I'm back from a company that builds driving and flight simulators. They need a six-axis motion base: a parallel kinematic platform that stands under the cabin and moves it in all six directions. They would take about 20 a year, built to order.

The payload is 1,000 kg, including their cabin floor. That floor is a stiff welded frame. It will be welded onto three level pads, 850 mm from the centre and 120 degrees apart, each at least 140 by 90 mm.

From a middle pose they want:
- 400 mm of heave in all
- 100 mm of surge and sway each way
- 10 degrees of roll, pitch and yaw each way

Each move is made alone, from whatever height suits it. Heave has to reach 1 m/s, and sideways acceleration 0.5 g.

Parked, the base may cover 2.3 by 2.2 m of floor. The pads may be no higher than 950 mm in the middle pose, and the base must weigh under 900 kg. It stands indoors, behind a fence, on a concrete floor that we may drill. They count on 12,000 running hours. Broken moving cables are their commonest repair today, so they'll look hard at ours.

Supply is 400 V three-phase. The control cabinet stands apart, and its cables must unplug at the base. The emergency stop must be category 1 to IEC 60204-1. Without power the platform must stay where it is, and the operator must still be able to let the riders down. The base travels by truck, so anything that can swing must be easy to tie down.

This is a premium product: smooth motion and long life count for more than price. We are a builder of geared drives. We have no machine for finishing hardened gear teeth, and this volume pays only for simple tooling.

The designer's answer:

## What the cabin asks of six legs

In the middle pose each leg carries 1,000 × 9.81 / 6 = 1.64 kN upward. At 0.5 g sideways the payload pushes with 4.9 kN, and some legs take far more of that than others. These two loads, 1 m/s of heave and the 12,000 hours size the drives. The cable complaint decides the layout.

## Cranks instead of screw legs

Telescopic screw legs are the obvious choice. Between the joints used here, each would have to grow from about 700 to 1,070 mm over the full heave. Six motors would then ride on swinging legs, each with moving cables. I use six cranks with rods of fixed length, so all motors stand still on the frame and no cable flexes.

The crank radius is 215 mm and the rod is 830 mm from ball to ball. In the middle pose the crank stands 30 degrees from straight down, and heave runs from 170 mm below that pose to 280 above. With the same rod, a 150 mm crank would give only about 370 mm if the rod's line is to stay 80 mm from the shaft, short of the dead centres. The output shafts stand 285 mm above the floor, which leaves 35 mm under the rod end's eye at the lowest point.

## Six drives that would collide

The cranks stand in pairs on the three sides of a triangle. An in-line drive would point inward from each crank, but the axes of neighbouring drives cross 210 mm inside the side's middle plane. The motor with its brake is already 242 mm long. I turn the drives through a right angle, so the two motors of a pair lie along their side, tail to tail, with 106 mm between their encoder caps.

## The ratio between weight and speed

In the middle pose a rod rises 669 mm in its 830, so the weight loads it with 2.0 kN. Its lever on the crank is 197 mm, which makes 400 N m. I estimate 540 N m at the ends of the single moves. Sideways, a rod leans 490 mm in 830 along its side, so the worst one gains 4.9 / (3 × 0.59) = 2.8 kN. That makes 4.8 kN and 940 N m.

The motor gives 14 N m rated at 3,000 r/min, and its drive limits it to 35. At 93 per cent efficiency, carrying 540 N m continuously needs at least 42 to 1. Heave of 1 m/s at the top of the travel allows at most 62 to 1. I choose 51.7 to 1, which gives 673 N m rated, 1,683 peak and 348 degrees a second.

Three stages make the ratio: helical 15 to 58, spiral bevel 14 to 46, and helical 14 to 57. The helical gears are of 16MnCr5, case-hardened. An outside gear shop hones their flanks, because we can't. The bevel pair is bought lapped.

## One gearbox for both hands

The grey iron housing is bored alike from both sides, so the output shaft can go in from either. At 120 a year a sand-casting pattern pays, and one casting saves a second pattern. The output wheel and the bevel wheel enter through the sump. The bevel pinion sits in a turned cartridge that is preloaded on the bench and pushed in from the motor's end. A second casting, the adapter, carries the input shaft and encloses the coupling.

The three shafts in the housing run in opposed taper roller bearings, and the input shaft in a roller and a ball bearing. All stages share one oil bath, filled to a level hole 22 mm below the output shaft's axis.

## The overhung crank

There is no outer bearing, so pin and shaft take the whole overhang. With the rod square to the crank, peak torque pushes with 1,683 / 0.215 = 7.8 kN, and I size the parts for that. At a shorter lever the same torque could push harder, but the payload doesn't ask for it: 0.5 g sideways takes about 5.4 kN at the top of the heave. The force acts 80 mm outside the crank's face, which bends the 35 mm pin with 626 N m, or about 150 MPa. At the shaft's 50 mm shoulder the lever is 171 mm and the bending about 110 MPa. Crank, pin and shaft are therefore of 42CrMo4. A shrink disc rated at 2,200 N m, with a key, carries the torque.

## Rods, balls and pads

Each rod is an 80 by 4 mm tube with turned plugs welded in. Bought rod ends of size 30 hold 88 kN static, far above the load. Their balls are clamped, so the swing takes place in the sphere and not on the pin.

At the top, two rods meet in each milled S355 block, with their balls 100 mm apart. I could add an upper frame, but the customer's welded floor already ties the three blocks together. An upper frame would only add height and moving mass.

The rod ends allow 15 degrees of tilt. The controller stops at 13 and scales back any pose beyond that.

## The frame and its anchors

Three long beams and three corner beams of 60 by 40 by 6 mm tube are welded into a triangle with cut-off corners. Foot plates of 295 mm square take three M16 anchors each. The rods pull 244 mm outside the long beams' middle, and the anchors lead that moment into the floor. Their pull still has to be checked against the grade and thickness of the customer's concrete.

Tubes are sawn, and plates are cut by laser. Each gearbox is located by two dowels and held by four M12 bolts from below.

## Motor, brake and stopping

The motor is built here round a bought stator and rotor. Its case is a sawn length of extruded aluminium, and the shields are milled. A spring-applied brake of 32 N m holds 32 × 51.7 = 1,655 N m at the crank. The absolute encoder goes on counting turns without supply.

On a stop, the drives slow all axes together, then the brakes close, and then torque is removed. To let riders down, a key switch and a hold-to-run button open the brakes on buffered 24 V against shorted motor phases.

## Cables

Each motor has one power cable and one encoder cable. They run in clips along the long beams' inner faces and over the floor to two socket brackets behind corner beams, where the cabinet plugs in.

## Assembly and service

The frame is welded and painted first. Gearboxes, motors and cranks are built as complete drives and lowered onto their dowels. Cables follow, then rods, then blocks, which stand on trestles until the cabin floor is on.

On the anchored base a ring spanner reaches the seat bolts from the side, so a drive can be changed without lifting the frame. A gauge pin through crank and housing sets each encoder's zero. A peg on each crank takes the transport lashing. Each upper block has a 14 mm peg across its slot, between the rod ends, for three straps. One runs down inward and two run down outward, spread to both sides; with one each way the block could still slip sideways on its leaning rods. At 2.5 kN a strap, all in the middle of the 64 mm slot, they bend the peg with 120 N m, or about 450 MPa, so it is of 42CrMo4.

## Check against the brief

- **Payload, 1,000 kg:** met for single moves, with 540 N m estimated against 673 rated. In the worst combined pose I estimate 740, which the motors can't hold for long; the brakes can. The controller must still get a limit on the time spent there.
- **0.5 g sideways:** to be tested. The payload asks 940 of 1,683 N m in the middle pose; the ends of sway, a high centre of mass and the drives' own inertia add to that. To add them up before release, we must ask the customer how high the centre of mass lies.
- **Heave:** met, 450 mm, at 1.2 m/s or more at both ends.
- **Surge and sway:** met, 110 mm each way.
- **Roll, pitch and yaw:** met, 10 degrees each way, with the rod ends tilted by 9.4 degrees at most of the 13 allowed. Full moves can't all be combined.
- **Pads:** met, on the 850 mm radius, 166 by 104 mm less a 2 mm bevel.
- **Floor area:** met, 2.04 by 1.92 m in the middle pose and about 2.19 m wide when lowered.
- **Height:** met, 833 mm.
- **Mass:** about 800 kg by estimate, to be weighed.
- **12,000 hours:** to be tested. I estimate over 15,000 for the input bearings. The rod ends' wear and the fatigue of pins and shafts at their notches aren't worked out yet.
- **Smooth motion:** not shown. At 0.5 g sideways the least loaded rod goes from 2.0 kN of push to 2.8 − 2.0 = 0.8 kN of pull, so its gears cross their backlash, about 0.7 mm at the crank pin. If the cabin feels that, the teeth must be paired for less backlash.
- **Cables:** met; none flexes, and the power and encoder cables unplug at the base. Only the frame's earth conductor is bolted on.
- **Category 1 stop, holding and lowering:** to be tested. If one drive fails, I estimate that its crank drops about 8 degrees before its brake holds, which uses most of the rod ends' spare tilt. That is from rest; a failure at full speed must be tested too. If either brings a rod end to 15 degrees, the controller's limit of 13 must come down.
- **Lashing:** met. Cranks and upper blocks have pegs; without those on the blocks, the rods would need straps round their tubes. Between a lashed crank and a block held by its three straps no rod can swing far. The straps meet at one peg, so the block can still twist by about 20 degrees until the rod ends' tilt stops it, but that moves the rods' tops by less than 20 mm.
- **Cost:** not costed.

Two weak spots remain. The base must never run unanchored, and only the controller and brakes limit the travel, because there are no mechanical stops. Before release each crank must get a buffered stop at both ends of its swing; their places, the energy they must take and how far they also protect the rod ends have to be worked out, and they may cost some combined travel. The model still lacks these stops, and it still has the tilt limit of 13 degrees.

design.py (build123d, millimetres) builds the pieces and their assembly, and ends with product, the parts list, where each made piece names the folder of its shop programs. Its other words: bodies: what moves as one, the first standing still; joins: how the copies of a body hold; joints: a tree, each at 0 in the pose drawn; loops: pins that close a linkage; couples: gears, screws, belts and cables; cables: drawn only; order: each copy with the way it comes from, and how far; show: about six seconds of the product at work; part_of: the larger machine; carries: the load of its use; yearly: how many are made in a year; spec: the ratings, loads, sizes and flows of such a product; turn: leaves its place by turning; drives: what moves each axis; tools: tool points with their payload. Part 1 of 4:

FILE: design.py
import math

from build123d import *


# ---- Layout. On each side of the triangle: "along" from the side's middle, "R" out from the base's centre, "Z" above the floor.
SIDE_R = 584  # middle plane of long beam, gearboxes and motors
SHAFT_ALONG, SHAFT_Z = 648, 285  # output shafts
CRANK_R = 215
CRANK_ANGLE = 30  # from straight down toward the motor
CRANK_RANGE = (-75, 105)  # each crank's own limits; the next two bind the six cranks together
TILT_LIMIT = 13  # the controller tilts no rod end further, which leaves 2 degrees for a fault stop
LEAST_LEVER = 80  # and keeps each rod's line this far from its crank's axis: short of the dead centres, with the tube beside the crank's heel and never over it
ROD_L = 830  # ball to ball
LOWER_BALL_OUT = 244  # from the gearbox's middle plane
UPPER_BALL_ALONG, UPPER_BALL_R = 50, 850
MOTOR_TURNS = (0, 180, 180, 0, 180, 180)  # which way each motor's connector box faces
LOWER_BALL = Vector(SHAFT_ALONG - CRANK_R * math.sin(math.radians(CRANK_ANGLE)), SIDE_R + LOWER_BALL_OUT, SHAFT_Z - CRANK_R * math.cos(math.radians(CRANK_ANGLE)))
UPPER_BALL = Vector(UPPER_BALL_ALONG, UPPER_BALL_R, LOWER_BALL.Z + math.sqrt(ROD_L**2 - (LOWER_BALL.X - UPPER_BALL_ALONG) ** 2 - (UPPER_BALL_R - LOWER_BALL.Y) ** 2))

# ---- Shop standards
EDGE = 0.5  # lead-in on shafts and bores
EDGE_BREAK = 0.4  # on cut edges that a hand meets
TIGHT = 0.06  # a press fit's shaft is this much over its hole
KEYED = 0.03  # the same for a keyed hub that a puller takes off
SHRUNK = 0.18  # the same for the stator, which goes into a case at 150 C and stays tight in a hot motor
GLUE_GAP = 0.06
SNUG = 0.015  # a bearing's journal, k6 or m6, is this much over its ring, and its seat, M7, this much under
SLIP = 0.03  # a sliding fit's shaft is this much under its hole
SPIGOT_PLAY = 0.06
LOOSE = 0.2  # a hole that only guides is this much over what goes through it
DRAFT = 1
CAST_STOCK = 4
PITCH = {3: 0.5, 4: 0.7, 5: 0.8, 6: 1, 8: 1.25, 10: 1.5, 12: 1.75}
CORE = {3: 2.5, 4: 3.3, 5: 4.2, 6: 5, 8: 6.8, 10: 8.5, 12: 10.2}
CLEAR = {3: 3.4, 4: 4.5, 5: 5.5, 6: 6.6, 8: 9, 10: 11, 12: 13.5}
HEAD = {3: 5.5, 4: 7, 5: 8.5, 6: 10, 8: 13, 10: 16, 12: 18}  # ISO 4762
COUNTERBORE = {3: 6.5, 4: 8, 5: 10, 6: 11, 8: 15, 10: 17, 12: 20}
HEX_HEAD = {6: (10, 4), 12: (16, 11.5)}  # ISO 4017 M6 and DIN 6921 M12: across flats, height
BOLT_FLANGE = (26.6, 1.8)  # DIN 6921 M12
SPRING_WASHERS = {4: (4.3, 9, 1, 1.3), 6: (6.4, 14, 1.5, 2)}  # DIN 6796: bore, outside, thickness, free height
RING_GROOVES = {1.5: (2, 1.15), 2: (2.7, 1.5), 2.5: (3.4, 1.9)}  # by the O-ring's cord: width, depth
HEX_KEY = {3: 2.5, 4: 3, 5: 4, 6: 5, 8: 6, 10: 8, 12: 10}
SUNK_HEAD = 2.24  # ISO 10642 head, in diameters
RUN_OUT = 2.5  # pitches of drilled hole under a blind thread
FINE_PITCH = 1.5  # plugs, glands and sockets
KEYS = {6: (6, 3.5, 2.8), 8: (7, 4, 3.3), 10: (8, 5, 3.3), 12: (8, 5, 3.3), 20: (12, 7.5, 4.9)}  # DIN 6885 by width: height, depth in the shaft, depth in the hub
CIRCLIPS = {52: (2, 55, 6.7, 4.7), 62: (2, 65, 7.3, 5.5), 100: (3, 103.5, 9.2, 8.4)}  # DIN 472 by bore: thickness, groove, lug, back
GROOVE_PLAY = 0.15  # a circlip that takes thrust lies on its groove's outer wall
SHAFT_CLIP_T, SHAFT_GROOVE_D, SHAFT_GROOVE_W, SHAFT_CLIP_LUG, SHAFT_CLIP_BACK = 1.2, 23.9, 1.3, 4.4, 3  # DIN 471 for a shaft of 25
CENTRE_DEEP = 4
DOWEL_D, DOWEL_L = 8, 20

# ---- Frame
BEAM_W, BEAM_H, BEAM_WALL, BEAM_CORNER = 40, 60, 6, 9
BEAM_L = 1420
CORNER_R = 800  # middle of the corner beam
CORNER_MITRE = 30
FOOT_SIZE, FOOT_T, FOOT_ALONG = 295, 10, 602
ANCHOR_D, ANCHORS = 18, ((0, -120), (110, -120), (-60, 92))  # M16 floor anchors: one on each side of the corner beam, one outside the long beam
HOLDING_HOLES = ((-80, 0), (80, 0))  # M6 screws hold the foot plate on the mill; the long beam covers them
KEY_HOLE_D = 28  # passes each seat screw and its socket through the foot plate
SEAT_SCREW_L = 40  # on the anchored base a ring spanner reaches it from the side, and it comes right out between seat and foot plate
SEAT_FRONT, SEAT_END, SEAT_IN, SEAT_T = 163, 122, 94, 20  # from the output shaft's axis and the middle plane
BEAM_Z = FOOT_T + BEAM_H / 2
SEAT_Z = FOOT_T + BEAM_H
CORNER_L = 2 * ((SIDE_R - BEAM_W / 2) / math.cos(math.radians(CORNER_MITRE)) - CORNER_R * math.tan(math.radians(CORNER_MITRE)))
PLUG_HEAD, PLUG_DEEP = 4, 17
BRACKET_W, BRACKET_H, BRACKET_DEEP, BRACKET_T, BRACKET_BEND = 150, 88, 90, 3, 3  # socket bracket
BRACKET_BELOW, BRACKET_SCREWS = 18, (-55, 55)
FRAME_EARTH_AT = 100  # beside the bracket
POWER_ROW, SIGNAL_ROW, SOCKET_PITCH, SIGNAL_SHIFT = 34, 70, 44, 16
CLIP_STATIONS, CLIP_ROW = (-360, -120, 120, 360), 16  # cable clips on the long beam's inner face, in a row above and a row below its middle
CLIP_W, CLIP_T, CLIP_REACH, CLIP_TAIL, CLIP_HOLE_D = 10, 1.2, 8, 5, 4.4  # the screw stands so far from the cable's skin

# ---- Gear train, 51.7 : 1: helical, spiral bevel, helical
PRESSURE_ANGLE = 20
FIRST_MODULE, FIRST_TEETH, FIRST_HELIX, FIRST_SHIFT, FIRST_BACKLASH = 1.25, (15, 58), 15, 0.3, 0.06
BEVEL_MODULE, BEVEL_TEETH, BEVEL_SPIRAL, BEVEL_SHIFT, BEVEL_BACKLASH, BEVEL_FACE = 3, (14, 46), 25, 0.4, 0.1, 21
LAST_MODULE, LAST_TEETH, LAST_HELIX, LAST_SHIFT, LAST_BACKLASH = 3, (14, 57), 12, 0.4, 0.1
# The helical flanks are honed after hardening, the pinions' with 0.006 of crown, and the first pinion's with 0.014 of lead correction for the bending of its shaft; drawn straight
FIRST_PINION = dict(module=FIRST_MODULE, teeth=FIRST_TEETH[0], helix=FIRST_HELIX, shift=FIRST_SHIFT, backlash=FIRST_BACKLASH)
FIRST_WHEEL = dict(module=FIRST_MODULE, teeth=FIRST_TEETH[1], helix=-FIRST_HELIX, shift=-FIRST_SHIFT, backlash=FIRST_BACKLASH)
LAST_PINION = dict(module=LAST_MODULE, teeth=LAST_TEETH[0], helix=LAST_HELIX, shift=LAST_SHIFT, backlash=LAST_BACKLASH)
LAST_WHEEL = dict(module=LAST_MODULE, teeth=LAST_TEETH[1], helix=-LAST_HELIX, shift=-LAST_SHIFT, backlash=LAST_BACKLASH)
FIRST_CENTRES = FIRST_MODULE * sum(FIRST_TEETH) / 2 / math.cos(math.radians(FIRST_HELIX))
LAST_CENTRES = LAST_MODULE * sum(LAST_TEETH) / 2 / math.cos(math.radians(LAST_HELIX))
RATIO = FIRST_TEETH[1] / FIRST_TEETH[0] * BEVEL_TEETH[1] / BEVEL_TEETH[0] * LAST_TEETH[1] / LAST_TEETH[0]
EFFICIENCY = 0.93

# ---- Bearings: bore, outside, width; for taper rollers also the outer ring's width and the number of rollers
OUTPUT_BEARING = (65, 100, 23, 17.5, 24)  # 32013
PINION_BEARING = (30, 62, 17.25, 14, 16)  # 30206
BEVEL_BEARING = (25, 52, 16.25, 13, 15)  # 30205
ROLLER_BEARING = (25, 52, 15)  # NU205, beside the first pinion; it floats
INPUT_BEARING = (25, 62, 17)  # 6305 C3, which locates the input shaft; its outer ring slides into an H7 seat
FRONT_BEARING = (25, 52, 15)  # 6205, which locates the motor's shaft
REAR_BEARING = (17, 40, 12)  # 6203
OUTPUT_JOURNAL, PINION_JOURNAL, BEVEL_JOURNAL, INPUT_JOURNAL, FRONT_JOURNAL = (size[0] + SNUG for size in (OUTPUT_BEARING, PINION_BEARING, BEVEL_BEARING, INPUT_BEARING, FRONT_BEARING))
REAR_JOURNAL = REAR_BEARING[0] + 0.01  # k5
CUP_SEAT, ROLLER_SEAT, FRONT_SEAT = (size[1] - SNUG for size in (BEVEL_BEARING, ROLLER_BEARING, FRONT_BEARING))
CONE_SHORT = 0.06  # a taper roller bearing's inner ring is narrower than the bearing by this part of its width
SHIM_T = 1  # picked in steps of 0.05 to set the bearings' preload and the bevel wheel's place
CARTRIDGE_SHIM_T = 0.5  # picked from 0.3 to 0.8 to give the bevel pinion its marked mounting distance
OUTPUT_SEAL_W, INPUT_SEAL_W, MOTOR_SEAL_D, CAP_SEAL_W = 10, 7, 40, 8

# ---- Gearbox housing. Origin on the output shaft in the middle plane; the motor lies toward -x, the shafts along y.
BOX_W, BOX_END, BOX_TOP, BOX_FRONT, BOX_BEVEL = 140, 105, 115, 182, 6
BOX_FOOT = SHAFT_Z - SEAT_Z - SEAT_T
SLOPE_X, SLOPE_Z = -111, 18  # where the slope leaves the top and meets the front
MOTOR_Z = -60
PINION_Z = MOTOR_Z - FIRST_CENTRES
PINION_X = -math.sqrt(LAST_CENTRES**2 - PINION_Z**2)
FACE_HOLE_D, FACE_HOLE_DEEP = 12, 16  # spare mounting threads
SIDE_HOLES, FACE_HOLE_Y, TOP_HOLES, END_HOLES = 124, 57, (-90, 64), (-75, 85)
RECESS_AT, RECESS_SIZE, RECESS_DEEP, RECESS_CORNER = (-126, -4), (46, 28), 4, 5.5
BOX_WALL, END_WALL, ROOM_HALF, ROOM_FILLET, RELIEF_HALF = 12, 10, 37, 10, 56
MOUTH_FRONT, MOUTH_END, BULKHEAD_TOP = -100, 83, -30  # the wheels go in from below
RELIEFS = (((-156, -18), (-74, -18), (-86, 70), (-104, 78), (-156, 8)), ((24, -158), (70, -158), (70, -100), (40, -80), (24, -80)))
FOOT_HOLES, FOOT_HOLE_DEEP, FOOT_DOWEL = (-140, 82), 23, (-110, 56)
FOOT_DOWEL_D, FOOT_SLOT_L = 8.03, 12  # the dowels stand in the seat; a slip-fit reamer's hole takes one, and a slot that points at it the other, whatever their pitch
MOUTH_L = MOUTH_END - MOUTH_FRONT
COVER_LAP, COVER_CORNER, COVER_T, COVER_X, COVER_PLAY = 16, 40, 5, (MOUTH_FRONT + MOUTH_END) / 2, 0.5  # the cover laps the mouth all round
COVER_L, COVER_W = MOUTH_L + 2 * COVER_LAP, 2 * (ROOM_HALF + COVER_LAP)
COVER_SCREWS, COVER_SCREW_OFF, COVER_SCREW_DEEP = (-60, 0, 60), 9, 13  # three at each side of the mouth and one at each end
SUMP_RING, SUMP_LAND = (162, 2), 2  # O-ring's bore and cord, and the metal between mouth and groove; the cover lies on metal
COVER_RECESS = COVER_T + 0.2
CHAMBER_D = 100  # room of the first wheel, round the bevel pinion's axis, with a lobe for the first pinion
OIL_HOLE_D, OIL_HOLE_Z = 8, -53
OIL_PLUG_D, OIL_PLUG_L, FILLER_X, LEVEL_Z, DRAIN_Z = 16, 10, -15, -22, -160  # flush plugs, the filler's a breather; the oil stands up to the level hole, so that every bearing dips in it
BREATHER_BORE, BREATHER_SOCKET = 4, 8
ADAPTER_SCREW_Y, ADAPTER_SCREW_Z, ADAPTER_SCREW_DEEP, ADAPTER_DOWEL = 56, (MOTOR_Z, -152), 20, (56, -8)
OUTPUT_SPAN, PINION_SPAN = 32, 36  # from the middle plane to each inner ring
DATUM_R, DATUM_D, DATUM_DEEP = 135, 8, 12  # a gauge pin passes through the crank into the housing when the crank stands at its zero

# ---- Shafts and wheels, each along its own z
WHEEL_SEAT, WHEEL_COLLAR_D, WHEEL_FACE, WHEEL_KEY, WHEEL_KEYWAY_CORNER = 70, 76, 44, (20, 36), 0.6
SHAFT_TAIL, SLEEVE_FROM, SLEEVE_BORE, CRANK_BORE, CRANK_KEY = 88, 73, 50, 42, (12, 40)
SHOULDER_ROOT = 2  # ground radius at the foot of the shoulder that the crank's sleeve stops on
PINION_FACE, BEVEL_SEAT, BEVEL_KEY, BEVEL_HUB_D, BEVEL_RIM = 49, 36, (10, 22), 56, 12.5
PINION_END = PINION_SPAN + 18
BEVEL_MOUNT = 74  # cone apex to the bevel pinion's back
CARTRIDGE_D, CARTRIDGE_FLANGE_D, CARTRIDGE_FLANGE_T, CARTRIDGE_PCD, CARTRIDGE_RIB_D = 62, 98, 8, 88, 46  # its screws stand clear of the first wheel
CARTRIDGE_NOSE, CARTRIDGE_SEAT, CARTRIDGE_SPAN, CARTRIDGE_SCREW_DEEP = 3, 46, 57, 14  # from the pinion's back
SEAT_X = PINION_X - BEVEL_MOUNT - CARTRIDGE_SEAT + CARTRIDGE_SHIM_T
BEARING_SPACER_D = 31
FIRST_BORE, FIRST_HUB_D, FIRST_HUB, FIRST_FACE, FIRST_KEY = 22, 36, 4, 22, (6, 22)
LOCK_NUT = (20, 32, 6)  # KM4, M20 x 1
INPUT_TEETH, INPUT_NECK_D, INPUT_CONE, INPUT_COLLAR_D = (-29, -5), 16.8, (3, 7), 31  # from the housing's front face
ROLLER_BEARING_AT, INPUT_BEARING_AT, INPUT_SEAL_AT, INPUT_END = 8, 41, 61, 97
DRIVE_END_D, DRIVE_KEY = 24, (8, 20)
COUPLING_D, COUPLING_L, COUPLING_HUB, COUPLING_AT = 60, 67, 25, 70

# ---- Motor adapter, along z from the housing's front face; its x points up
NOSE_L, NOSE_LOW, NOSE_BEVEL, NOSE_CHIN = 36, -175, 5, 12
NECK_SQUARE, NECK_CORNER, NECK_FILLET = 108, 6, 3  # stands on its corner
ADAPTER_L, ADAPTER_FLANGE_T = 149, 15
FLANGE_SQUARE, FLANGE_CORNER = 136, 10
FLANGE_PCD, PILOT_D, PILOT_L = 165, 130, 3.5  # IEC 60072 flange FF165
ADAPTER_SPIGOT_L, ADAPTER_GRIP, PINION_HOLE_D, RELIEF_D, COUPLING_ROOM_D, COUPLING_ROOM_AT = 4, 28, 27, 44, 72, 69
NUT_ROOM_D, NUT_ROOM_DEEP = 36, 8  # in the spigot, for the shaft nut
ADAPTER_RING, ADAPTER_RING_UP = (118, 2.5), 5  # its O-ring goes round chamber and lobe, so far above the spigot
CLAMP_HOLE_Z, CLAMP_HOLE_OFF = 80, 20  # the key reaches the coupling's clamp screw from below
WEEP_D, WEEP_Z = 5, 100  # open drain at the lowest line of the coupling's room

# ---- Servo motor, along z from its flange face
MOTOR_SQUARE, MOTOR_FLAT, MOTOR_STEP = 130, 86, 8
MOTOR_L, FRONT_T, REAR_T = 242, 10, 14
MOTOR_TORQUE, MOTOR_PEAK, MOTOR_RPM = 14, 42, 3000  # N m and r/min
TORQUE_LIMIT, BRAKE_TORQUE = 35, 32  # N m; the servo drive's limit keeps the teeth under their endurance
CASE_BORE, CASE_PCD, CASE_SCREW_DEEP, SHIELD_SPIGOT_L = 112, 128, 17, 5
STATOR_D, STATOR_BORE, STACK_AT, STACK_L, WINDING_L, SLOTS, POLES, AIR_GAP = 115, 70, 45, 100, 18, 12, 8, 0.7
STATOR_SEAT = STATOR_D - SHRUNK
SHIELD_SPIGOT_D = STATOR_SEAT - SPIGOT_PLAY
ROTOR_BORE, ROTOR_COLLAR_D, ROTOR_COLLAR_AT, ROTOR_NECK_D = 40, 46, 37, 31
SHAFT_OUT, SHAFT_STEP, FRONT_BEARING_AT, FRONT_HUB_D, FRONT_LIP_D = 50, 5, 7, 66, 36
BRAKE_D, BRAKE_L, BRAKE_PCD, BRAKE_HOLE_D, BRAKE_FLANGE, BRAKE_DISC, BRAKE_PLATE, BRAKE_GAP = 103, 50, 90, 37, 7, 7, 6, 0.2
BRAKE_BORE, BRAKE_HUB_AF, BRAKE_HUB, BRAKE_KEY = 20, 30, (4, 24), (6, 18)  # the disc slides on this hexagon hub; its ends from the brake's face
BRAKE_SCREW_DEEP, BRAKE_SCREW_ANGLES = 12.5, (30, 150, 270)
BRAKE_AT = MOTOR_L - REAR_T - SHIELD_SPIGOT_L
REAR_FLOAT, WAVE_H, REAR_HOLE_D = 1, 2, 30  # the rear bearing floats between brake and wave washer
REAR_BEARING_AT = BRAKE_AT + REAR_FLOAT
CAP_D, CAP_L, CAP_BORE, CAP_END_T, CAP_SCREW_R, CAP_PILOT_L, ENCODER_SOCKET_UP = 75, 22, 56, 4, 32, 5, 18
SHIELD_RING, CAP_RING, BOX_RING = (112, 1.5), (53, 1.5), (57, 1.5)  # O-rings on both shields' spigots, on the cap's pilot and under the connector box
BOARD_D, BOARD_T, BOARD_SCREW_R, BOARD_LIFT, BOARD_PLUG_X, SMALL_SCREW_DEEP = 54, 1.6, 23, 2, 19, 8
LEAD_LOOP = 15  # the socket's lead lies in a loop this far round the axis, so that it can be plugged with the cap off
MAGNET_D, MAGNET_L, MAGNET_GAP, SENSOR_H = 6, 3, 0.8, 1.8
HOLDER_D, HOLDER_L, HOLDER_PIN_L = 12, 8, 6  # keeps the magnet's field away from the steel shaft
TERMINAL_AT, TERMINAL_L, TERMINAL_W, TERMINAL_H, TERMINAL_CORNER = 175, 70, 56, 32, 4
TERMINAL_ROOM, TERMINAL_SCREWS, TERMINAL_SCREW_DEEP = (30, 60, 28), (22.5, 25), 9  # four screws in blind holes, outside the O-ring
LEAD_HOLE_D, LEAD_HOLE_AT, EARTH_AT = 20, 161, 192
VENT_THREAD, VENT_D, VENT_H = 12, 24, 22
SOCKET_THREAD, SOCKET_COLLAR, SOCKET_L, PLUG_L = 20, 6, 24, 66  # M23 power connector
ENCODER_THREAD, ENCODER_TAIL, ENCODER_SOCKET_L = 16, 5, 14  # M12 signal connector
ELBOW_D, ELBOW_FROM, ELBOW_AT, ELBOW_ARM = 15, 6, 25, 38  # its angled plug

# ---- Crank, along z outward from the gearbox's middle plane; its arm along x
CRANK_W, CRANK_T, CRANK_FROM, CRANK_HEEL, CRANK_TOE = 60, 50, 114, 35, 30
CRANK_FACE = CRANK_FROM + CRANK_T
SLEEVE_D, DISC_D, DISC_L, DISC_AT = 62, 110, 29, 75
DISC_PCD, DISC_SCREWS, DISC_GAP = 88, 6, 3  # five screws stand clear of the arm, and the sixth is reached through a hole in it
SLEEVE_LEAD_IN = SHOULDER_ROOT + EDGE  # clears the radius on the shaft
PIN_D, PIN_COLLAR_D, PIN_SHORT, PIN_SCREW_DEEP = 30, 35, 1, 20
PIN_SEAT_DEEP = 46  # the pin goes into the crank at its full diameter, down to a ledge against which its screw draws it
WASHER_D, WASHER_T = 34.5, 8
PEG_R, PEG_D, PEG_L, PEG_SEAT_D, PEG_SEAT_L = 160, 25, 28, 20, 24  # takes the transport lashing

# ---- Rod
EYE_D, EYE_W, BALL_D, BALL_W, ROD_END_H, ROD_END_NECK, ROD_END_AF, ROD_END_HEX, ROD_END_TAPPED = 70, 25, 50.8, 37, 110, 40, 41, 15, 51  # ISO 12240-4, size 30
STUD_D, STUD_PITCH, STUD_FROM, STUD_RELIEF, JAM_NUT_T = 30, 2, 68, (27, 5), 15
JAM_NUT_AF = 46  # ISO 8675
TUBE_D, TUBE_WALL, TUBE_PLUG_AT, TUBE_PLUG_T, TUBE_PLUG_IN, TUBE_VENT_D = 80, 4, 135, 10, 15, 4
TUBE_L = ROD_L - 2 * (TUBE_PLUG_AT + TUBE_PLUG_T)

# ---- Upper block. Origin midway between its two balls.
BLOCK_L, BLOCK_W, BLOCK_LOW, BLOCK_HIGH, SLOT_W, SLOT_ROOF, SLOT_CORNER = 170, 108, 30, 45, 64, 38, 4
PAD_L, PAD_W, PAD_T, PAD_BEVEL = 166, 104, 20, 2  # the cabin's floor frame is welded on this pad
PAD_SCREWS, PAD_SCREW_GRIP, PAD_SCREW_DEEP = (36, 86), 18, 14.5  # M10 from below
UPPER_PIN_SUNK, UPPER_PIN_PILOT, UPPER_PIN_GROOVE = 0.5, 7, (32, 10)  # its tip stands so far in the spacer
UPPER_SCREW_SEAT, PULLER_THREAD = 16, (22, 10)  # M12; the mouth of its counterbore is tapped for a puller
SPACER_SPIGOT_L = 17  # pressed into the outer cheek
BLOCK_PEG_D, BLOCK_PEG_SEAT_D, BLOCK_PEG_Z, BLOCK_PEG_SUNK = 14, 12, -18, 1  # takes the transport straps; below the balls, so that their pull keeps the block upright
CHEEK_Y = (BLOCK_W + SLOT_W) / 4
SPACER_L = (SLOT_W - BALL_W) / 2

POWER_CABLE_D, SIGNAL_CABLE_D = 11, 6

UP = (Align.CENTER, Align.CENTER, Align.MIN)
DOWN = (Align.CENTER, Align.CENTER, Align.MAX)
FLIP = Rot(180, 0, 0)
ALONG_Y = Rot(-90, 0, 0)
ALONG_X = Rot(0, 90, 0)
AGAINST_Y = Rot(90, 0, 0)
AGAINST_X = Rot(0, -90, 0)


# ======== Features that several pieces share


def on_circle(d, angles):
    return [(d / 2 * math.cos(math.radians(a)), d / 2 * math.sin(math.radians(a))) for a in angles]


DIAGONALS = (45, 135, 225, 315)


def stepped(start, *steps, inside=False, edge=EDGE, square=None):
    """Half outline (radius, z) of a shaft or bore from steps (diameter, end); each outside corner has its lead-in, but those of the square diameter."""
    way, points = -1 if inside else 1, []
    for k, (d, end) in enumerate(steps):
        rises = [way * (d - steps[n][0]) / 2 if 0 <= n < len(steps) else d for n in (k - 1, k + 1)]
        before, after = (0 if d == square else rise if rise < 0.6 else min(edge, rise / 2) for rise in rises)
        points += [(d / 2 - way * before, start), (d / 2, start + before)] if before > 0 else [(d / 2, start)]
        points += [(d / 2, end - after), (d / 2 - way * after, end)] if after > 0 else [(d / 2, end)]
        start = end
    return [point for k, point in enumerate(points) if k == 0 or math.dist(point, points[k - 1]) > 1e-6]


def half_section(outside, bore=None):
    """The sketch that is revolved about z."""
    back = bore[::-1] if bore else [(0, outside[-1][1]), (0, outside[0][1])]
    return Face(Wire.make_polygon([(r, 0, z) for r, z in outside + back]))


def sink(d, deep):
    Cylinder(d / 2, deep, align=DOWN, mode=Mode.SUBTRACT)


def tapped(d, deep):
    sink(d, deep)
    sink(CORE[d], deep + RUN_OUT * PITCH[d])


def counterbored(d, seat, through):
    sink(COUNTERBORE[d], seat)
    sink(CLEAR[d], through)


def countersunk(d, through):
    Cone(0, SUNK_HEAD * d / 2, SUNK_HEAD * d / 2, align=DOWN, mode=Mode.SUBTRACT)
    sink(CLEAR[d], through)


def break_rims(*faces):
    """Takes the sharp edge off the outline of these faces."""
    chamfer([edge for face in faces for edge in face.outer_wire().edges()], EDGE_BREAK)


def break_mouth(d):
    Cone(d / 2, d / 2 + EDGE_BREAK, EDGE_BREAK, align=DOWN, mode=Mode.SUBTRACT)


def centre_holes(*places):
    """For grinding between centres."""
    with Locations(*places):
        Cone(0, CENTRE_DEEP * math.tan(math.radians(30)), CENTRE_DEEP, align=DOWN, mode=Mode.SUBTRACT)


def key_floor(shaft_d, key, z):
    """Where a key lies in a shaft along z: on the +x side."""
    return Location(Plane((shaft_d / 2 - KEYS[key[0]][1], 0, z), x_dir=(0, 0, 1), z_dir=(1, 0, 0)))


def shaft_keyway(shaft_d, key, z):
    with BuildSketch() as slot:
        SlotOverall(key[1], key[0])
    extrude(key_floor(shaft_d, key, z) * slot.sketch, amount=key[0], mode=Mode.SUBTRACT)


def hub_keyway(bore, key, start, end):
    with Locations((0, 0, start)):
        Box(bore / 2 + KEYS[key[0]][2], key[0], end - start, align=(Align.MIN, Align.CENTER, Align.MIN), mode=Mode.SUBTRACT)


def bore_groove(bore, start):
    """For a DIN 472 circlip; the groove runs from start along +z."""
    thick, groove = CIRCLIPS[bore][:2]
    with Locations((0, 0, start)):
        Cylinder(groove / 2, thick + GROOVE_PLAY, align=UP, mode=Mode.SUBTRACT)


def shaft_groove(start):
    """For a DIN 471 circlip; the groove runs from start along +z."""
    with BuildSketch(Plane.XY.offset(start)) as groove:
        Circle(SHAFT_GROOVE_D / 2 + SHAFT_CLIP_BACK)
        Circle(SHAFT_GROOVE_D / 2, mode=Mode.SUBTRACT)
    extrude(groove.sketch, amount=SHAFT_GROOVE_W, mode=Mode.SUBTRACT)


def rounded_band(length, width, corner, band):
    """The sketch of a band whose inner edge is this rounded rectangle."""
    with BuildSketch() as sketch:
        RectangleRounded(length + 2 * band, width + 2 * band, corner + band)
        RectangleRounded(length, width, corner, mode=Mode.SUBTRACT)
    return sketch.sketch


def spigot_groove(bore, ring, middle):
    """For the O-ring of a spigot along z that goes into this bore."""
    width, deep = RING_GROOVES[ring[1]]
    with BuildSketch(Plane.XY.offset(middle)) as groove:
        Circle(bore / 2)
        Circle(bore / 2 - deep, mode=Mode.SUBTRACT)
    extrude(groove.sketch, amount=width / 2, both=True, mode=Mode.SUBTRACT)


def pitch_radius(gear):
    return gear["module"] * gear["teeth"] / 2 / math.cos(math.radians(gear["helix"]))


def tip_diameter(gear):
    return 2 * (pitch_radius(gear) + gear["module"] * (1 + gear["shift"]))


def twist(gear):
    """Degrees that the teeth wind in a millimetre."""
    return math.degrees(math.tan(math.radians(gear["helix"])) / pitch_radius(gear))


def flank(pitch_r, pressure, thickness, radii):
    """Half the angle that an involute tooth covers at each radius."""
    involute = lambda a: math.tan(a) - a
    base = pitch_r * math.cos(pressure)
    return [thickness / 2 / pitch_r + involute(pressure) - involute(math.acos(min(base / r, 1))) for r in radii]


def helical_teeth(gear, start, end):
    """A toothed drum from start to end along z; there a tooth starts on +x."""
    module, teeth, r = gear["module"], gear["teeth"], pitch_radius(gear)
    slant, normal = math.cos(math.radians(gear["helix"])), math.tan(math.radians(PRESSURE_ANGLE))
    pressure, tip = math.atan(normal / slant), tip_diameter(gear) / 2
    root = tip - 2.25 * module
    low = max(root, r * math.cos(pressure))
    radii = [low + (tip - low) * f for f in (0, 0.15, 0.4, 0.7, 1)]
    halves = flank(r, pressure, module * (math.pi / 2 + 2 * gear["shift"] * normal) / slant - gear["backlash"], radii)
    if low - root > 0.1 * module:
        radii, halves = [root] + radii, halves[:1] + halves
    at = lambda radius, angle: Vector(radius * math.cos(angle), radius * math.sin(angle), start)
    edges, step = [], 2 * math.pi / teeth
    for k in range(teeth):
        rise, fall = ([at(q, k * step + way * h) for q, h in zip(radii, halves)] for way in (-1, 1))
        edges += [Edge.make_spline(rise), Edge.make_three_point_arc(rise[-1], at(tip, k * step), fall[-1]), Edge.make_spline(fall[::-1])]
        edges.append(Edge.make_three_point_arc(fall[0], at(radii[0], (k + 0.5) * step), at(radii[0], (k + 1) * step - halves[0])))
    return Solid.extrude_linear_with_rotation(Face(Wire(edges)), (0, 0, start), (0, 0, end - start), twist(gear) * (end - start))


BEVEL_CONE = BEVEL_MODULE * math.hypot(*BEVEL_TEETH) / 2
BEVEL_TOE = BEVEL_CONE - BEVEL_FACE


def on_cone(teeth, along, above):
    """(radius, z) of a point so far along the pitch cone from its apex, and so far above it."""
    angle = math.asin(teeth / math.hypot(*BEVEL_TEETH))
    return along * math.sin(angle) + above * math.cos(angle), along * math.cos(angle) - above * math.sin(angle)


def bevel_gaps(teeth, shift, hand):
    """The spiral gaps between a bevel gear's teeth, lofted from toe to heel; in the middle of the face a tooth lies on +x."""
    angle, pressure = math.asin(teeth / math.hypot(*BEVEL_TEETH)), math.radians(PRESSURE_ANGLE)
    r = BEVEL_CONE * math.tan(angle)
    root, top = r + BEVEL_MODULE * (shift - 1.2), r + BEVEL_MODULE * (shift + 1.3)
    radii = [root + (top - root) * f for f in (0, 0.2, 0.45, 0.7, 1)]
    thickness = BEVEL_MODULE * (math.pi / 2 + 2 * shift * math.tan(pressure)) - BEVEL_BACKLASH
    halves = [math.pi * BEVEL_MODULE / 2 / r - h for h in flank(r, pressure, thickness, radii)]
    sections = []
    for along in (BEVEL_TOE - 1, BEVEL_TOE + BEVEL_FACE / 3, BEVEL_CONE - BEVEL_FACE / 3, BEVEL_CONE + 1):
        size, (radius, z) = along / BEVEL_CONE, on_cone(teeth, along, 0)
        left, right = ([Vector((q * math.cos(h) - r) * size, way * q * math.sin(h) * size) for q, h in zip(radii, halves)] for way in (1, -1))
        outline = Wire([Edge.make_spline(left), Edge.make_line(left[-1], right[-1]), Edge.make_spline(right[::-1]), Edge.make_line(right[0], left[0])])
        wind = hand * math.tan(math.radians(BEVEL_SPIRAL)) * math.log(along / (BEVEL_CONE - BEVEL_FACE / 2)) / math.sin(angle)
        sections.append(Rot(0, 0, math.degrees(wind)) * Pos(radius, 0, z) * Rot(0, math.degrees(angle), 0) * outline)
    gap = Solid.make_loft(sections)
    return [Rot(0, 0, (k + 0.5) * 360 / teeth) * gap for k in range(teeth)]


def rounded_polygon(points, radius):
    with BuildSketch() as outline:
        Polygon(*points, align=None)
        fillet(outline.vertices(), radius)
    return outline.sketch


def drafted(outline, half):
    """An outline in x and z, drawn out to both sides of the parting plane y = 0 with the foundry's draft."""
    face = Plane.XZ * outline.faces()[0]
    one = Solid.extrude_taper(face, face.normal_at() * half, DRAFT)
    return one.fuse(one.mirror(Plane.XZ))


# ======== Frame

FOOT_HOLE_PLACES = [(x, way * FACE_HOLE_Y) for x in FOOT_HOLES for way in (1, -1)]
FOOT_DOWEL_PLACES = [(FOOT_DOWEL[0], way * FOOT_DOWEL[1]) for way in (1, -1)]
CLIP_HOLE_PLACES = [(x, way * CLIP_ROW) for x in CLIP_STATIONS for way in (1, -1)]


def beam_section():
    with BuildSketch(Plane.YZ) as section:
        RectangleRounded(BEAM_W, BEAM_H, BEAM_CORNER)
        RectangleRounded(BEAM_W - 2 * BEAM_WALL, BEAM_H - 2 * BEAM_WALL, BEAM_CORNER - BEAM_WALL, mode=Mode.SUBTRACT)
    return section.sketch


def make_long_beam():
    """One pattern of clip holes serves all three sides."""
    with BuildPart() as beam:
        extrude(beam_section(), amount=BEAM_L / 2, both=True)
        with Locations(*[Pos(x, -BEAM_W / 2, z) * AGAINST_Y for x, z in CLIP_HOLE_PLACES]):
            sink(4, 2 * BEAM_WALL)
    return beam.part


def make_corner_beam():
    with BuildPart() as beam:
        extrude(beam_section(), amount=CORNER_L, both=True)
        for way in (1, -1):
            split(bisect_by=Plane((way * CORNER_L / 2, 0, 0), z_dir=(-way, -math.tan(math.radians(CORNER_MITRE)), 0)))
        with Locations(*[Pos(x, -BEAM_W / 2, 0) * AGAINST_Y for x in (*BRACKET_SCREWS, FRAME_EARTH_AT)]):
            sink(6, 2 * BEAM_WALL)
    return beam.part


def make_foot_plate():
    """Turned over, it serves the other hand."""
    with BuildPart() as plate:
        with BuildSketch():
            RectangleRounded(FOOT_SIZE, FOOT_SIZE, 2)
            with Locations(*ANCHORS):
                Circle(ANCHOR_D / 2, mode=Mode.SUBTRACT)
            with Locations(*[(SHAFT_ALONG - FOOT_ALONG + x, y) for x, y in FOOT_HOLE_PLACES]):
                Circle(KEY_HOLE_D / 2, mode=Mode.SUBTRACT)
            with Locations(*HOLDING_HOLES):
                Circle(CLEAR[6] / 2, mode=Mode.SUBTRACT)
        extrude(amount=FOOT_T / 2, both=True)
        break_rims(*plate.faces().filter_by(Axis.Z))
    return plate.part


def make_seat_plate():
    with BuildPart() as plate:
        with BuildSketch():
            with Locations(((SEAT_END - SEAT_FRONT) / 2, (BOX_W / 2 - SEAT_IN) / 2)):
                RectangleRounded(SEAT_FRONT + SEAT_END, BOX_W / 2 + SEAT_IN, 3)
            with Locations(*FOOT_HOLE_PLACES):
                Circle(CLEAR[12] / 2, mode=Mode.SUBTRACT)
            with Locations(*FOOT_DOWEL_PLACES):
                Circle(DOWEL_D / 2, mode=Mode.SUBTRACT)
        extrude(amount=SEAT_T / 2, both=True)
        break_rims(*plate.faces().filter_by(Axis.Z))
    return plate.part


POWER_HOLES = [(k * SOCKET_PITCH, -POWER_ROW) for k in (-1, 0, 1)]
SIGNAL_HOLES = [(k * SOCKET_PITCH + SIGNAL_SHIFT, -SIGNAL_ROW) for k in (-1, 0, 1)]
BASE_POWER_THREAD, BASE_SIGNAL_THREAD, SOCKET_PLAY = 25, 16, 0.4


def make_socket_bracket():
    """Its back lies on the corner beam at y = 0, with the screws at z = 0."""
    with BuildPart() as bracket:
        with BuildSketch(Plane.YZ) as section:
            Polygon((0, -BRACKET_BELOW), (0, BRACKET_H), (-BRACKET_DEEP, BRACKET_H), (-BRACKET_DEEP, BRACKET_H - BRACKET_T), (-BRACKET_T, BRACKET_H - BRACKET_T), (-BRACKET_T, -BRACKET_BELOW), align=None)
            for corner, radius in (((0, BRACKET_H), BRACKET_BEND + BRACKET_T), ((-BRACKET_T, BRACKET_H - BRACKET_T), BRACKET_BEND)):
                fillet(section.vertices().sort_by_distance(corner)[0], radius)
        extrude(amount=BRACKET_W / 2, both=True)
        with Locations(*[Pos(x, 0, 0) * ALONG_Y for x in BRACKET_SCREWS]):
            sink(CLEAR[6], BRACKET_T)
        for holes, thread in ((POWER_HOLES, BASE_POWER_THREAD), (SIGNAL_HOLES, BASE_SIGNAL_THREAD)):
            with Locations(*[(x, y, BRACKET_H) for x, y in holes]):
                sink(thread + SOCKET_PLAY, BRACKET_T)
    return bracket.part


# ======== Gearbox

OUTPUT_CLIP_AT = OUTPUT_SPAN + OUTPUT_BEARING[2] + SHIM_T
PINION_CLIP_AT = PINION_SPAN + PINION_BEARING[2] + SHIM_T
BOX_BORES = (((0, 0), OUTPUT_BEARING[1], OUTPUT_CLIP_AT), ((PINION_X, PINION_Z), PINION_BEARING[1], PINION_CLIP_AT))
SIDE_HOLE_PLACES = [(i * SIDE_HOLES / 2, k * SIDE_HOLES / 2) for i, k in ((1, 1), (-1, 1), (-1, -1), (1, -1))]
COVER_SCREW_PLACES = [(x, way * (ROOM_HALF + COVER_SCREW_OFF)) for x in COVER_SCREWS for way in (1, -1)] + [(way * (MOUTH_L / 2 + COVER_SCREW_OFF), 0) for way in (1, -1)]
SUMP_GROOVE = (MOUTH_L + 2 * SUMP_LAND, 2 * (ROOM_HALF + SUMP_LAND), ROOM_FILLET + SUMP_LAND)  # its inner edge
SUMP_GROOVE_W, SUMP_GROOVE_DEEP = RING_GROOVES[SUMP_RING[1]]
DATUM_X, DATUM_Z = on_circle(2 * DATUM_R, [270 - CRANK_ANGLE])[0]
ADAPTER_SCREW_PLACES = [(way * ADAPTER_SCREW_Y, z) for z in ADAPTER_SCREW_Z for way in (1, -1)]
CARTRIDGE_SCREW_PLACES = on_circle(CARTRIDGE_PCD, DIAGONALS)
DOWEL_HOLE_DEEP = DOWEL_L / 2 + 2
FILLER = Pos(FILLER_X, 0, BOX_TOP)
OIL_PORTS = [Pos(BOX_END, 0, z) * ALONG_X for z in (LEVEL_Z, DRAIN_Z)]


def housing_outline():
    """The casting's outline at the parting, with stock on the foot and the front."""
    front, foot = -BOX_FRONT - CAST_STOCK, -BOX_FOOT - CAST_STOCK
    knee = SLOPE_Z - CAST_STOCK * (BOX_TOP - SLOPE_Z) / (BOX_FRONT + SLOPE_X)
    return rounded_polygon([(front, foot), (BOX_END, foot), (BOX_END, BOX_TOP - BOX_BEVEL), (BOX_END - BOX_BEVEL, BOX_TOP), (SLOPE_X, BOX_TOP), (front, knee)], 4)


def housing_room(below):
    """The cored room of the gears, which runs out through the foot by so much."""
    low, inner = -BOX_FOOT - below - 2 * ROOM_FILLET, BOX_END - END_WALL
    corners = [(MOUTH_FRONT, low), (MOUTH_END, low), (MOUTH_END, PINION_Z), (inner, MOTOR_Z), (inner, BOX_TOP - BOX_WALL), (SLOPE_X + BOX_WALL / 2, BOX_TOP - BOX_WALL),
               (BOX_WALL - BOX_FRONT, SLOPE_Z - BOX_WALL / 3), (BOX_WALL - BOX_FRONT, BULKHEAD_TOP), (MOUTH_FRONT, BULKHEAD_TOP)]
    with BuildPart() as room:
        extrude(Plane.XZ * rounded_polygon(corners, ROOM_FILLET + 2), amount=ROOM_HALF, both=True)
        fillet([edge for face in room.faces().filter_by(Axis.Y) for edge in face.edges()], ROOM_FILLET)
        for relief in RELIEFS:
            with BuildPart() as pocket:
                extrude(Plane.XZ * rounded_polygon(relief, ROOM_FILLET), amount=RELIEF_HALF, both=True)
                fillet([edge for face in pocket.faces().filter_by(Axis.Y) for edge in face.edges()], ROOM_FILLET - 4)
    return room.part


def make_gear_housing():
    """One casting serves both hands: the output shaft goes in from either side."""
    with BuildPart() as housing:
        add(drafted(housing_outline(), BOX_W / 2))
        split(bisect_by=Plane.XY.offset(-BOX_FOOT))
        split(bisect_by=Plane.YZ.offset(-BOX_FRONT))
        chamfer(housing.faces().sort_by(Axis.X)[0].edges().filter_by_position(Axis.Z, -BOX_FOOT - 1, 0), EDGE_BREAK)
        add(housing_room(CAST_STOCK), mode=Mode.SUBTRACT)
        for way, facing in ((1, ALONG_Y), (-1, AGAINST_Y)):
            for (x, z), bore, clip_at in BOX_BORES:
                thick, groove = CIRCLIPS[bore][:2]
                with Locations(Pos(x, way * BOX_W / 2, z) * facing):
                    sink(bore - SNUG, BOX_W / 2)
                    Cone((bore - SNUG) / 2, (bore - SNUG) / 2 + 1, 1, align=DOWN, mode=Mode.SUBTRACT)
                with Locations(Pos(x, way * (clip_at - GROOVE_PLAY), z) * facing):
                    Cylinder(groove / 2, thick + GROOVE_PLAY, align=UP, mode=Mode.SUBTRACT)
            with Locations(*[Pos(x, way * BOX_W / 2, z) * facing for x, z in SIDE_HOLE_PLACES]):
                tapped(FACE_HOLE_D, FACE_HOLE_DEEP)
            with Locations(Pos(DATUM_X, way * BOX_W / 2, DATUM_Z) * facing):
                sink(DATUM_D, DATUM_DEEP)
            with BuildSketch(Pos(RECESS_AT[0], way * BOX_W / 2, RECESS_AT[1]) * facing):
                RectangleRounded(*RECESS_SIZE, RECESS_CORNER)
            extrude(amount=-RECESS_DEEP, mode=Mode.SUBTRACT)
            chamfer(housing.edges(Select.LAST).group_by(Axis((0, 0, 0), (0, way, 0)))[-1], EDGE_BREAK)
            with Locations(*[Pos(x, way * FACE_HOLE_Y, BOX_TOP) for x in TOP_HOLES], *[Pos(BOX_END, way * FACE_HOLE_Y, z) * ALONG_X for z in END_HOLES]):
                tapped(FACE_HOLE_D, FACE_HOLE_DEEP)
        with Locations(FILLER, *OIL_PORTS):
            sink(OIL_PLUG_D, BOX_END - MOUTH_END + 1)
        # foot: sump cover, its O-ring, screws and dowels
        with BuildSketch(Pos(COVER_X, 0, -BOX_FOOT)):
            RectangleRounded(COVER_L + 2 * COVER_PLAY, COVER_W + 2 * COVER_PLAY, COVER_CORNER + COVER_PLAY)
        extrude(amount=COVER_RECESS, mode=Mode.SUBTRACT)
        extrude(Pos(COVER_X, 0, COVER_RECESS - BOX_FOOT) * rounded_band(*SUMP_GROOVE, SUMP_GROOVE_W), amount=SUMP_GROOVE_DEEP, mode=Mode.SUBTRACT)
        with Locations(*[Pos(COVER_X + x, y, COVER_RECESS - BOX_FOOT) * FLIP for x, y in COVER_SCREW_PLACES]):
            tapped(5, COVER_SCREW_DEEP)
        with Locations(*[Pos(x, y, -BOX_FOOT) * FLIP for x, y in FOOT_HOLE_PLACES]):
            tapped(12, FOOT_HOLE_DEEP)
        with BuildSketch(Plane.XY.offset(-BOX_FOOT)):
            with Locations(FOOT_DOWEL_PLACES[0]):
                Circle(FOOT_DOWEL_D / 2)
            with Locations(FOOT_DOWEL_PLACES[1]):
                SlotOverall(FOOT_SLOT_L, FOOT_DOWEL_D, rotation=90)
        extrude(amount=DOWEL_HOLE_DEEP, mode=Mode.SUBTRACT)
        # front: first-stage chamber, cartridge seat, and the adapter's dowel and screws
        with Locations(Pos(-BOX_FRONT, *ADAPTER_DOWEL) * AGAINST_X):
            sink(DOWEL_D, DOWEL_HOLE_DEEP)
        with Locations(Pos(-BOX_FRONT, 0, PINION_Z) * AGAINST_X):
            sink(CHAMBER_D, BOX_FRONT + SEAT_X)
            Cone(CHAMBER_D / 2, CHAMBER_D / 2 + EDGE, EDGE, align=DOWN, mode=Mode.SUBTRACT)
        with Locations(Pos(-BOX_FRONT, 0, MOTOR_Z) * AGAINST_X):
            sink(PINION_HOLE_D, BOX_FRONT + SEAT_X)
        with Locations(Pos(SEAT_X, 0, PINION_Z) * AGAINST_X):
            sink(CARTRIDGE_D, MOUTH_FRONT - SEAT_X + ROOM_FILLET)
            with Locations(*CARTRIDGE_SCREW_PLACES):
                tapped(5, CARTRIDGE_SCREW_DEEP)
        with Locations(Pos(SEAT_X, 0, OIL_HOLE_Z) * AGAINST_X):
            sink(OIL_HOLE_D, MOUTH_FRONT - SEAT_X + 1)
        with Locations(*[Pos(-BOX_FRONT, y, z) * AGAINST_X for y, z in ADAPTER_SCREW_PLACES]):
            tapped(8, ADAPTER_SCREW_DEEP)
    return housing.part


def make_sump_cover():
    """Its outer face is z = 0."""
    with BuildPart() as cover:
        with BuildSketch():
            RectangleRounded(COVER_L, COVER_W, COVER_CORNER)
        extrude(amount=-COVER_T)
        with Locations(*COVER_SCREW_PLACES):
            countersunk(5, COVER_T)
    return cover.part


# The wheel stops on the shaft's collar, and the tail's bearing holds it there.
WHEEL_TEETH = (-OUTPUT_SPAN, WHEEL_FACE - OUTPUT_SPAN)
OUTPUT_SHAFT = stepped(-SHAFT_TAIL, (OUTPUT_JOURNAL, 1 - OUTPUT_SPAN), (WHEEL_SEAT + TIGHT, WHEEL_TEETH[1]), (WHEEL_COLLAR_D, OUTPUT_SPAN), (OUTPUT_JOURNAL, SLEEVE_FROM), (SLEEVE_BORE - SLIP, CRANK_FROM),
                       (CRANK_BORE + KEYED, CRANK_FACE), edge=1, square=WHEEL_COLLAR_D)
WHEEL_KEY_AT = sum(WHEEL_TEETH) / 2
CRANK_KEY_AT = CRANK_FROM + CRANK_T / 2


def make_output_shaft():
    with BuildPart() as shaft:
        revolve(half_section(OUTPUT_SHAFT), Axis.Z)
        fillet(shaft.edges().filter_by_position(Axis.Z, SLEEVE_FROM - EDGE, SLEEVE_FROM + EDGE).filter_by(GeomType.CIRCLE).sort_by(SortBy.RADIUS)[0], SHOULDER_ROOT)
        centre_holes(Pos(0, 0, -SHAFT_TAIL) * FLIP, Pos(0, 0, CRANK_FACE))
        shaft_keyway(WHEEL_SEAT, WHEEL_KEY, WHEEL_KEY_AT)
        shaft_keyway(CRANK_BORE, CRANK_KEY, CRANK_KEY_AT)
    return shaft.part


WHEEL_BORE = stepped(WHEEL_TEETH[0], (WHEEL_SEAT, WHEEL_TEETH[1]), inside=True, edge=1)
WHEEL_KEYWAY_TO = WHEEL_SEAT / 2 + KEYS[WHEEL_KEY[0]][2]


def make_output_wheel():
    with BuildPart() as wheel:
        add(helical_teeth(LAST_WHEEL, *WHEEL_TEETH))
        revolve(half_section(WHEEL_BORE), Axis.Z, mode=Mode.SUBTRACT)
        with BuildSketch(Plane.XY.offset(WHEEL_TEETH[0])):
            RectangleRounded(WHEEL_KEYWAY_TO, WHEEL_KEY[0], WHEEL_KEYWAY_CORNER, align=(Align.MIN, Align.CENTER))
        extrude(amount=WHEEL_FACE, mode=Mode.SUBTRACT)
    return wheel.part


PINION_TEETH = (PINION_SPAN - PINION_FACE, PINION_SPAN)
BEVEL_KEY_AT = (PINION_TEETH[0] - PINION_SPAN) / 2


def pinion_shaft_outline(drum_d):
    return stepped(-PINION_END, (PINION_JOURNAL, -PINION_SPAN), (BEVEL_SEAT + TIGHT, PINION_TEETH[0]), (drum_d, PINION_TEETH[1]), (PINION_JOURNAL, PINION_END), square=drum_d)


def make_pinion_shaft():
    with BuildPart() as shaft:
        revolve(half_section(pinion_shaft_outline(BEVEL_SEAT + 1)), Axis.Z)
        centre_holes(Pos(0, 0, -PINION_END) * FLIP, Pos(0, 0, PINION_END))
        shaft_keyway(BEVEL_SEAT, BEVEL_KEY, BEVEL_KEY_AT)
        add(helical_teeth(LAST_PINION, *PINION_TEETH))
    return shaft.part

def make_bevel_wheel():
    """Bought with its pinion as a lapped pair; the cone's apex is the origin."""
    teeth, tall = BEVEL_TEETH[1], BEVEL_MODULE * (1 - BEVEL_SHIFT)
    web, back = on_cone(teeth, BEVEL_TOE, -BEVEL_RIM / 2), on_cone(teeth, BEVEL_CONE, -BEVEL_RIM)
    outline = [(BEVEL_HUB_D / 2, -PINION_TEETH[0]), (BEVEL_HUB_D / 2, web[1]), web, on_cone(teeth, BEVEL_TOE, tall * BEVEL_TOE / BEVEL_CONE), on_cone(teeth, BEVEL_CONE, tall), back, (BEVEL_HUB_D / 2, back[1]), (BEVEL_HUB_D / 2, PINION_SPAN)]
    with BuildPart() as wheel:
        revolve(half_section(outline, stepped(-PINION_TEETH[0], (BEVEL_SEAT, PINION_SPAN), inside=True)), Axis.Z)
        add(bevel_gaps(teeth, -BEVEL_SHIFT, 1), mode=Mode.SUBTRACT)
        hub_keyway(BEVEL_SEAT, BEVEL_KEY, 0, PINION_SPAN)
    return wheel.part


FIRST_WHEEL_AT = BEVEL_MOUNT + CARTRIDGE_SPAN
LOCK_NUT_AT = FIRST_WHEEL_AT + FIRST_HUB + FIRST_FACE
FIRST_KEY_AT = (FIRST_WHEEL_AT + LOCK_NUT_AT) / 2
BEVEL_SHANK_END = LOCK_NUT_AT + LOCK_NUT[2] + 2


def make_bevel_pinion():
    """Shank pinion of the bought pair; the cone's apex is the origin."""
    teeth, tall = BEVEL_TEETH[0], BEVEL_MODULE * (1 + BEVEL_SHIFT)
    back = on_cone(teeth, BEVEL_CONE, -BEVEL_MODULE * 1.1)
    head = [on_cone(teeth, BEVEL_TOE, -BEVEL_MODULE * 1.2), on_cone(teeth, BEVEL_TOE, tall * BEVEL_TOE / BEVEL_CONE), on_cone(teeth, BEVEL_CONE, tall), back, (back[0], BEVEL_MOUNT)]
    shank = stepped(BEVEL_MOUNT, (BEVEL_JOURNAL, FIRST_WHEEL_AT - 1), (FIRST_BORE + KEYED, LOCK_NUT_AT - 1), (LOCK_NUT[0], BEVEL_SHANK_END))
    with BuildPart() as pinion:
        revolve(half_section(head + [(BEVEL_JOURNAL / 2, BEVEL_MOUNT)] + shank[2:]), Axis.Z)
        add(bevel_gaps(teeth, BEVEL_SHIFT, -1), mode=Mode.SUBTRACT)
        shaft_keyway(FIRST_BORE, FIRST_KEY, FIRST_KEY_AT)
    return pinion.part


CARTRIDGE_END = CARTRIDGE_SEAT + CARTRIDGE_FLANGE_T
CARTRIDGE_OUTSIDE = stepped(CARTRIDGE_NOSE, (CARTRIDGE_D - SLIP, CARTRIDGE_SEAT), (CARTRIDGE_FLANGE_D, CARTRIDGE_END))
CARTRIDGE_BORE = stepped(CARTRIDGE_NOSE, (CUP_SEAT, BEVEL_BEARING[2]), (CARTRIDGE_RIB_D, CARTRIDGE_SPAN - BEVEL_BEARING[2]), (CUP_SEAT, CARTRIDGE_END), inside=True)


def make_pinion_cartridge():
    with BuildPart() as cartridge:
        revolve(half_section(CARTRIDGE_OUTSIDE, CARTRIDGE_BORE), Axis.Z)
        with Locations(*[(x, y, CARTRIDGE_END) for x, y in CARTRIDGE_SCREW_PLACES]):
            sink(CLEAR[5], CARTRIDGE_FLANGE_T)
    return cartridge.part


def make_cartridge_shim():
    with BuildPart() as shim:
        with BuildSketch():
            Circle(CARTRIDGE_FLANGE_D / 2)
            Circle((CARTRIDGE_D + LOOSE) / 2, mode=Mode.SUBTRACT)
            with Locations(*CARTRIDGE_SCREW_PLACES):
                Circle(CLEAR[5] / 2, mode=Mode.SUBTRACT)
        extrude(amount=CARTRIDGE_SHIM_T)
    return shim.part


BEARING_SPACER_AT = BEVEL_BEARING[2] * (1 - CONE_SHORT)
BEARING_SPACER_L = CARTRIDGE_SPAN - 2 * BEARING_SPACER_AT
BEARING_SPACER_OUTSIDE = stepped(0, (BEARING_SPACER_D, BEARING_SPACER_L))
BEARING_SPACER_BORE = stepped(0, (BEVEL_BEARING[0] + LOOSE, BEARING_SPACER_L), inside=True)


def make_bearing_spacer():
    """Stands between the bevel pinion's two cones, so that the shaft nut goes solid; its length is fitted to give them 0.02 of preload."""
    with BuildPart() as spacer:
        revolve(half_section(BEARING_SPACER_OUTSIDE, BEARING_SPACER_BORE), Axis.Z)
    return spacer.part


FIRST_WHEEL_TEETH = (FIRST_HUB, FIRST_HUB + FIRST_FACE)
FIRST_WHEEL_BORE = stepped(0, (FIRST_BORE, FIRST_WHEEL_TEETH[1]), inside=True)


def make_first_wheel():
    with BuildPart() as wheel:
        add(helical_teeth(FIRST_WHEEL, *FIRST_WHEEL_TEETH))
        Cylinder(FIRST_BORE / 2 + 2, FIRST_WHEEL_TEETH[1], align=UP, mode=Mode.SUBTRACT)
        revolve(half_section(stepped(0, (FIRST_HUB_D, FIRST_WHEEL_TEETH[1])), FIRST_WHEEL_BORE), Axis.Z)
        hub_keyway(FIRST_BORE, FIRST_KEY, 0, FIRST_WHEEL_TEETH[1])
    return wheel.part


INPUT_KEY_AT = COUPLING_AT + COUPLING_HUB / 2 + 1
ROLLER_CLIP_AT = ROLLER_BEARING_AT + ROLLER_BEARING[2]
INPUT_CLIP_AT = INPUT_BEARING_AT + INPUT_BEARING[2]


def input_shaft_outline(drum_d):
    """The neck gives the hob its run-out, and widens in a cone where the bending grows."""
    outline = stepped(INPUT_TEETH[0], (drum_d, INPUT_TEETH[1]), (INPUT_NECK_D, INPUT_CONE[1]), (INPUT_JOURNAL, ROLLER_CLIP_AT), (INPUT_COLLAR_D, INPUT_BEARING_AT), (INPUT_JOURNAL, COUPLING_AT), (DRIVE_END_D, INPUT_END), square=drum_d)
    return outline[:3] + [(INPUT_NECK_D / 2, INPUT_CONE[0])] + outline[4:]


def make_input_shaft():
    with BuildPart() as shaft:
        revolve(half_section(input_shaft_outline(INPUT_NECK_D + 0.1)), Axis.Z)
        centre_holes(Pos(0, 0, INPUT_TEETH[0]) * FLIP, Pos(0, 0, INPUT_END))
        shaft_groove(INPUT_CLIP_AT)
        shaft_keyway(DRIVE_END_D, DRIVE_KEY, INPUT_KEY_AT)
        add(helical_teeth(FIRST_PINION, *INPUT_TEETH))
    return shaft.part


FLANGE_HOLE_PLACES = on_circle(FLANGE_PCD, DIAGONALS)
ADAPTER_SCREW_SPOTS = [(z - MOTOR_Z, y) for y, z in ADAPTER_SCREW_PLACES]
ADAPTER_DOWEL_SPOT = (ADAPTER_DOWEL[1] - MOTOR_Z, ADAPTER_DOWEL[0])
SPIGOT_SPOT, ADAPTER_RING_SPOT = (-FIRST_CENTRES, 0), (ADAPTER_RING_UP - FIRST_CENTRES, 0)
ADAPTER_GROOVE_W, ADAPTER_GROOVE_DEEP = RING_GROOVES[ADAPTER_RING[1]]
CLAMP_HOLE = Rot(0, 0, 135) * Pos(NECK_SQUARE / 2, CLAMP_HOLE_OFF, CLAMP_HOLE_Z) * ALONG_X
CLAMP_HOLE_DEEP, CLAMP_HOLE_TAPPED = NECK_SQUARE / 2 - CLAMP_HOLE_OFF + 4, OIL_PLUG_L + 4
WEEP_OFF = COUPLING_ROOM_D / 2 * math.sin(math.radians(45))
WEEP_HOLE, WEEP_DEEP = Rot(0, 0, 225) * Pos(NECK_SQUARE / 2, -WEEP_OFF, WEEP_Z) * ALONG_X, NECK_SQUARE / 2 - WEEP_OFF + WEEP_D
PILOT_RECESS = PILOT_L + 0.5


def adapter_casting():
    """The adapter as it leaves the sand, without its cored room."""
    top, low = SLOPE_Z - MOTOR_Z, NOSE_LOW - MOTOR_Z
    back, face = -ADAPTER_SPIGOT_L - CAST_STOCK, ADAPTER_L + CAST_STOCK
    with BuildPart() as casting:
        add(drafted(rounded_polygon([(low, back), (top, back), (top, NOSE_L), (low + NOSE_CHIN, NOSE_L), (low, NOSE_L - NOSE_CHIN)], 2), BOX_W / 2))
        for way in (1, -1):
            split(bisect_by=Plane((top - NOSE_BEVEL - 1, way * BOX_W / 2, 0), z_dir=(-1, -way, 0)))
        with BuildPart() as flange:
            half, under = FLANGE_SQUARE / 2, ADAPTER_L - ADAPTER_FLANGE_T
            add(drafted(Face(Wire.make_polygon([(-half, under), (half, under), (half, face), (-half, face)])), half))
            fillet([e for e in flange.edges() if abs(e.center().X) > half / 2 and abs(e.center().Y) > half - 1], FLANGE_CORNER)
        with BuildSketch(Plane.XY.offset(NOSE_L - 2)):
            RectangleRounded(NECK_SQUARE, NECK_SQUARE, NECK_CORNER, rotation=45)
        extrude(amount=ADAPTER_L + 2 - NOSE_L + CAST_STOCK / 2)
        roots = [e for e in casting.edges() if min(abs(e.center().Z - z) for z in (NOSE_L, under)) < 1.5 and e.length > 30 and all(15 < abs(v) < 62 for v in (e.center().X, e.center().Y))]
        fillet(roots, NECK_FILLET)
    return casting.part
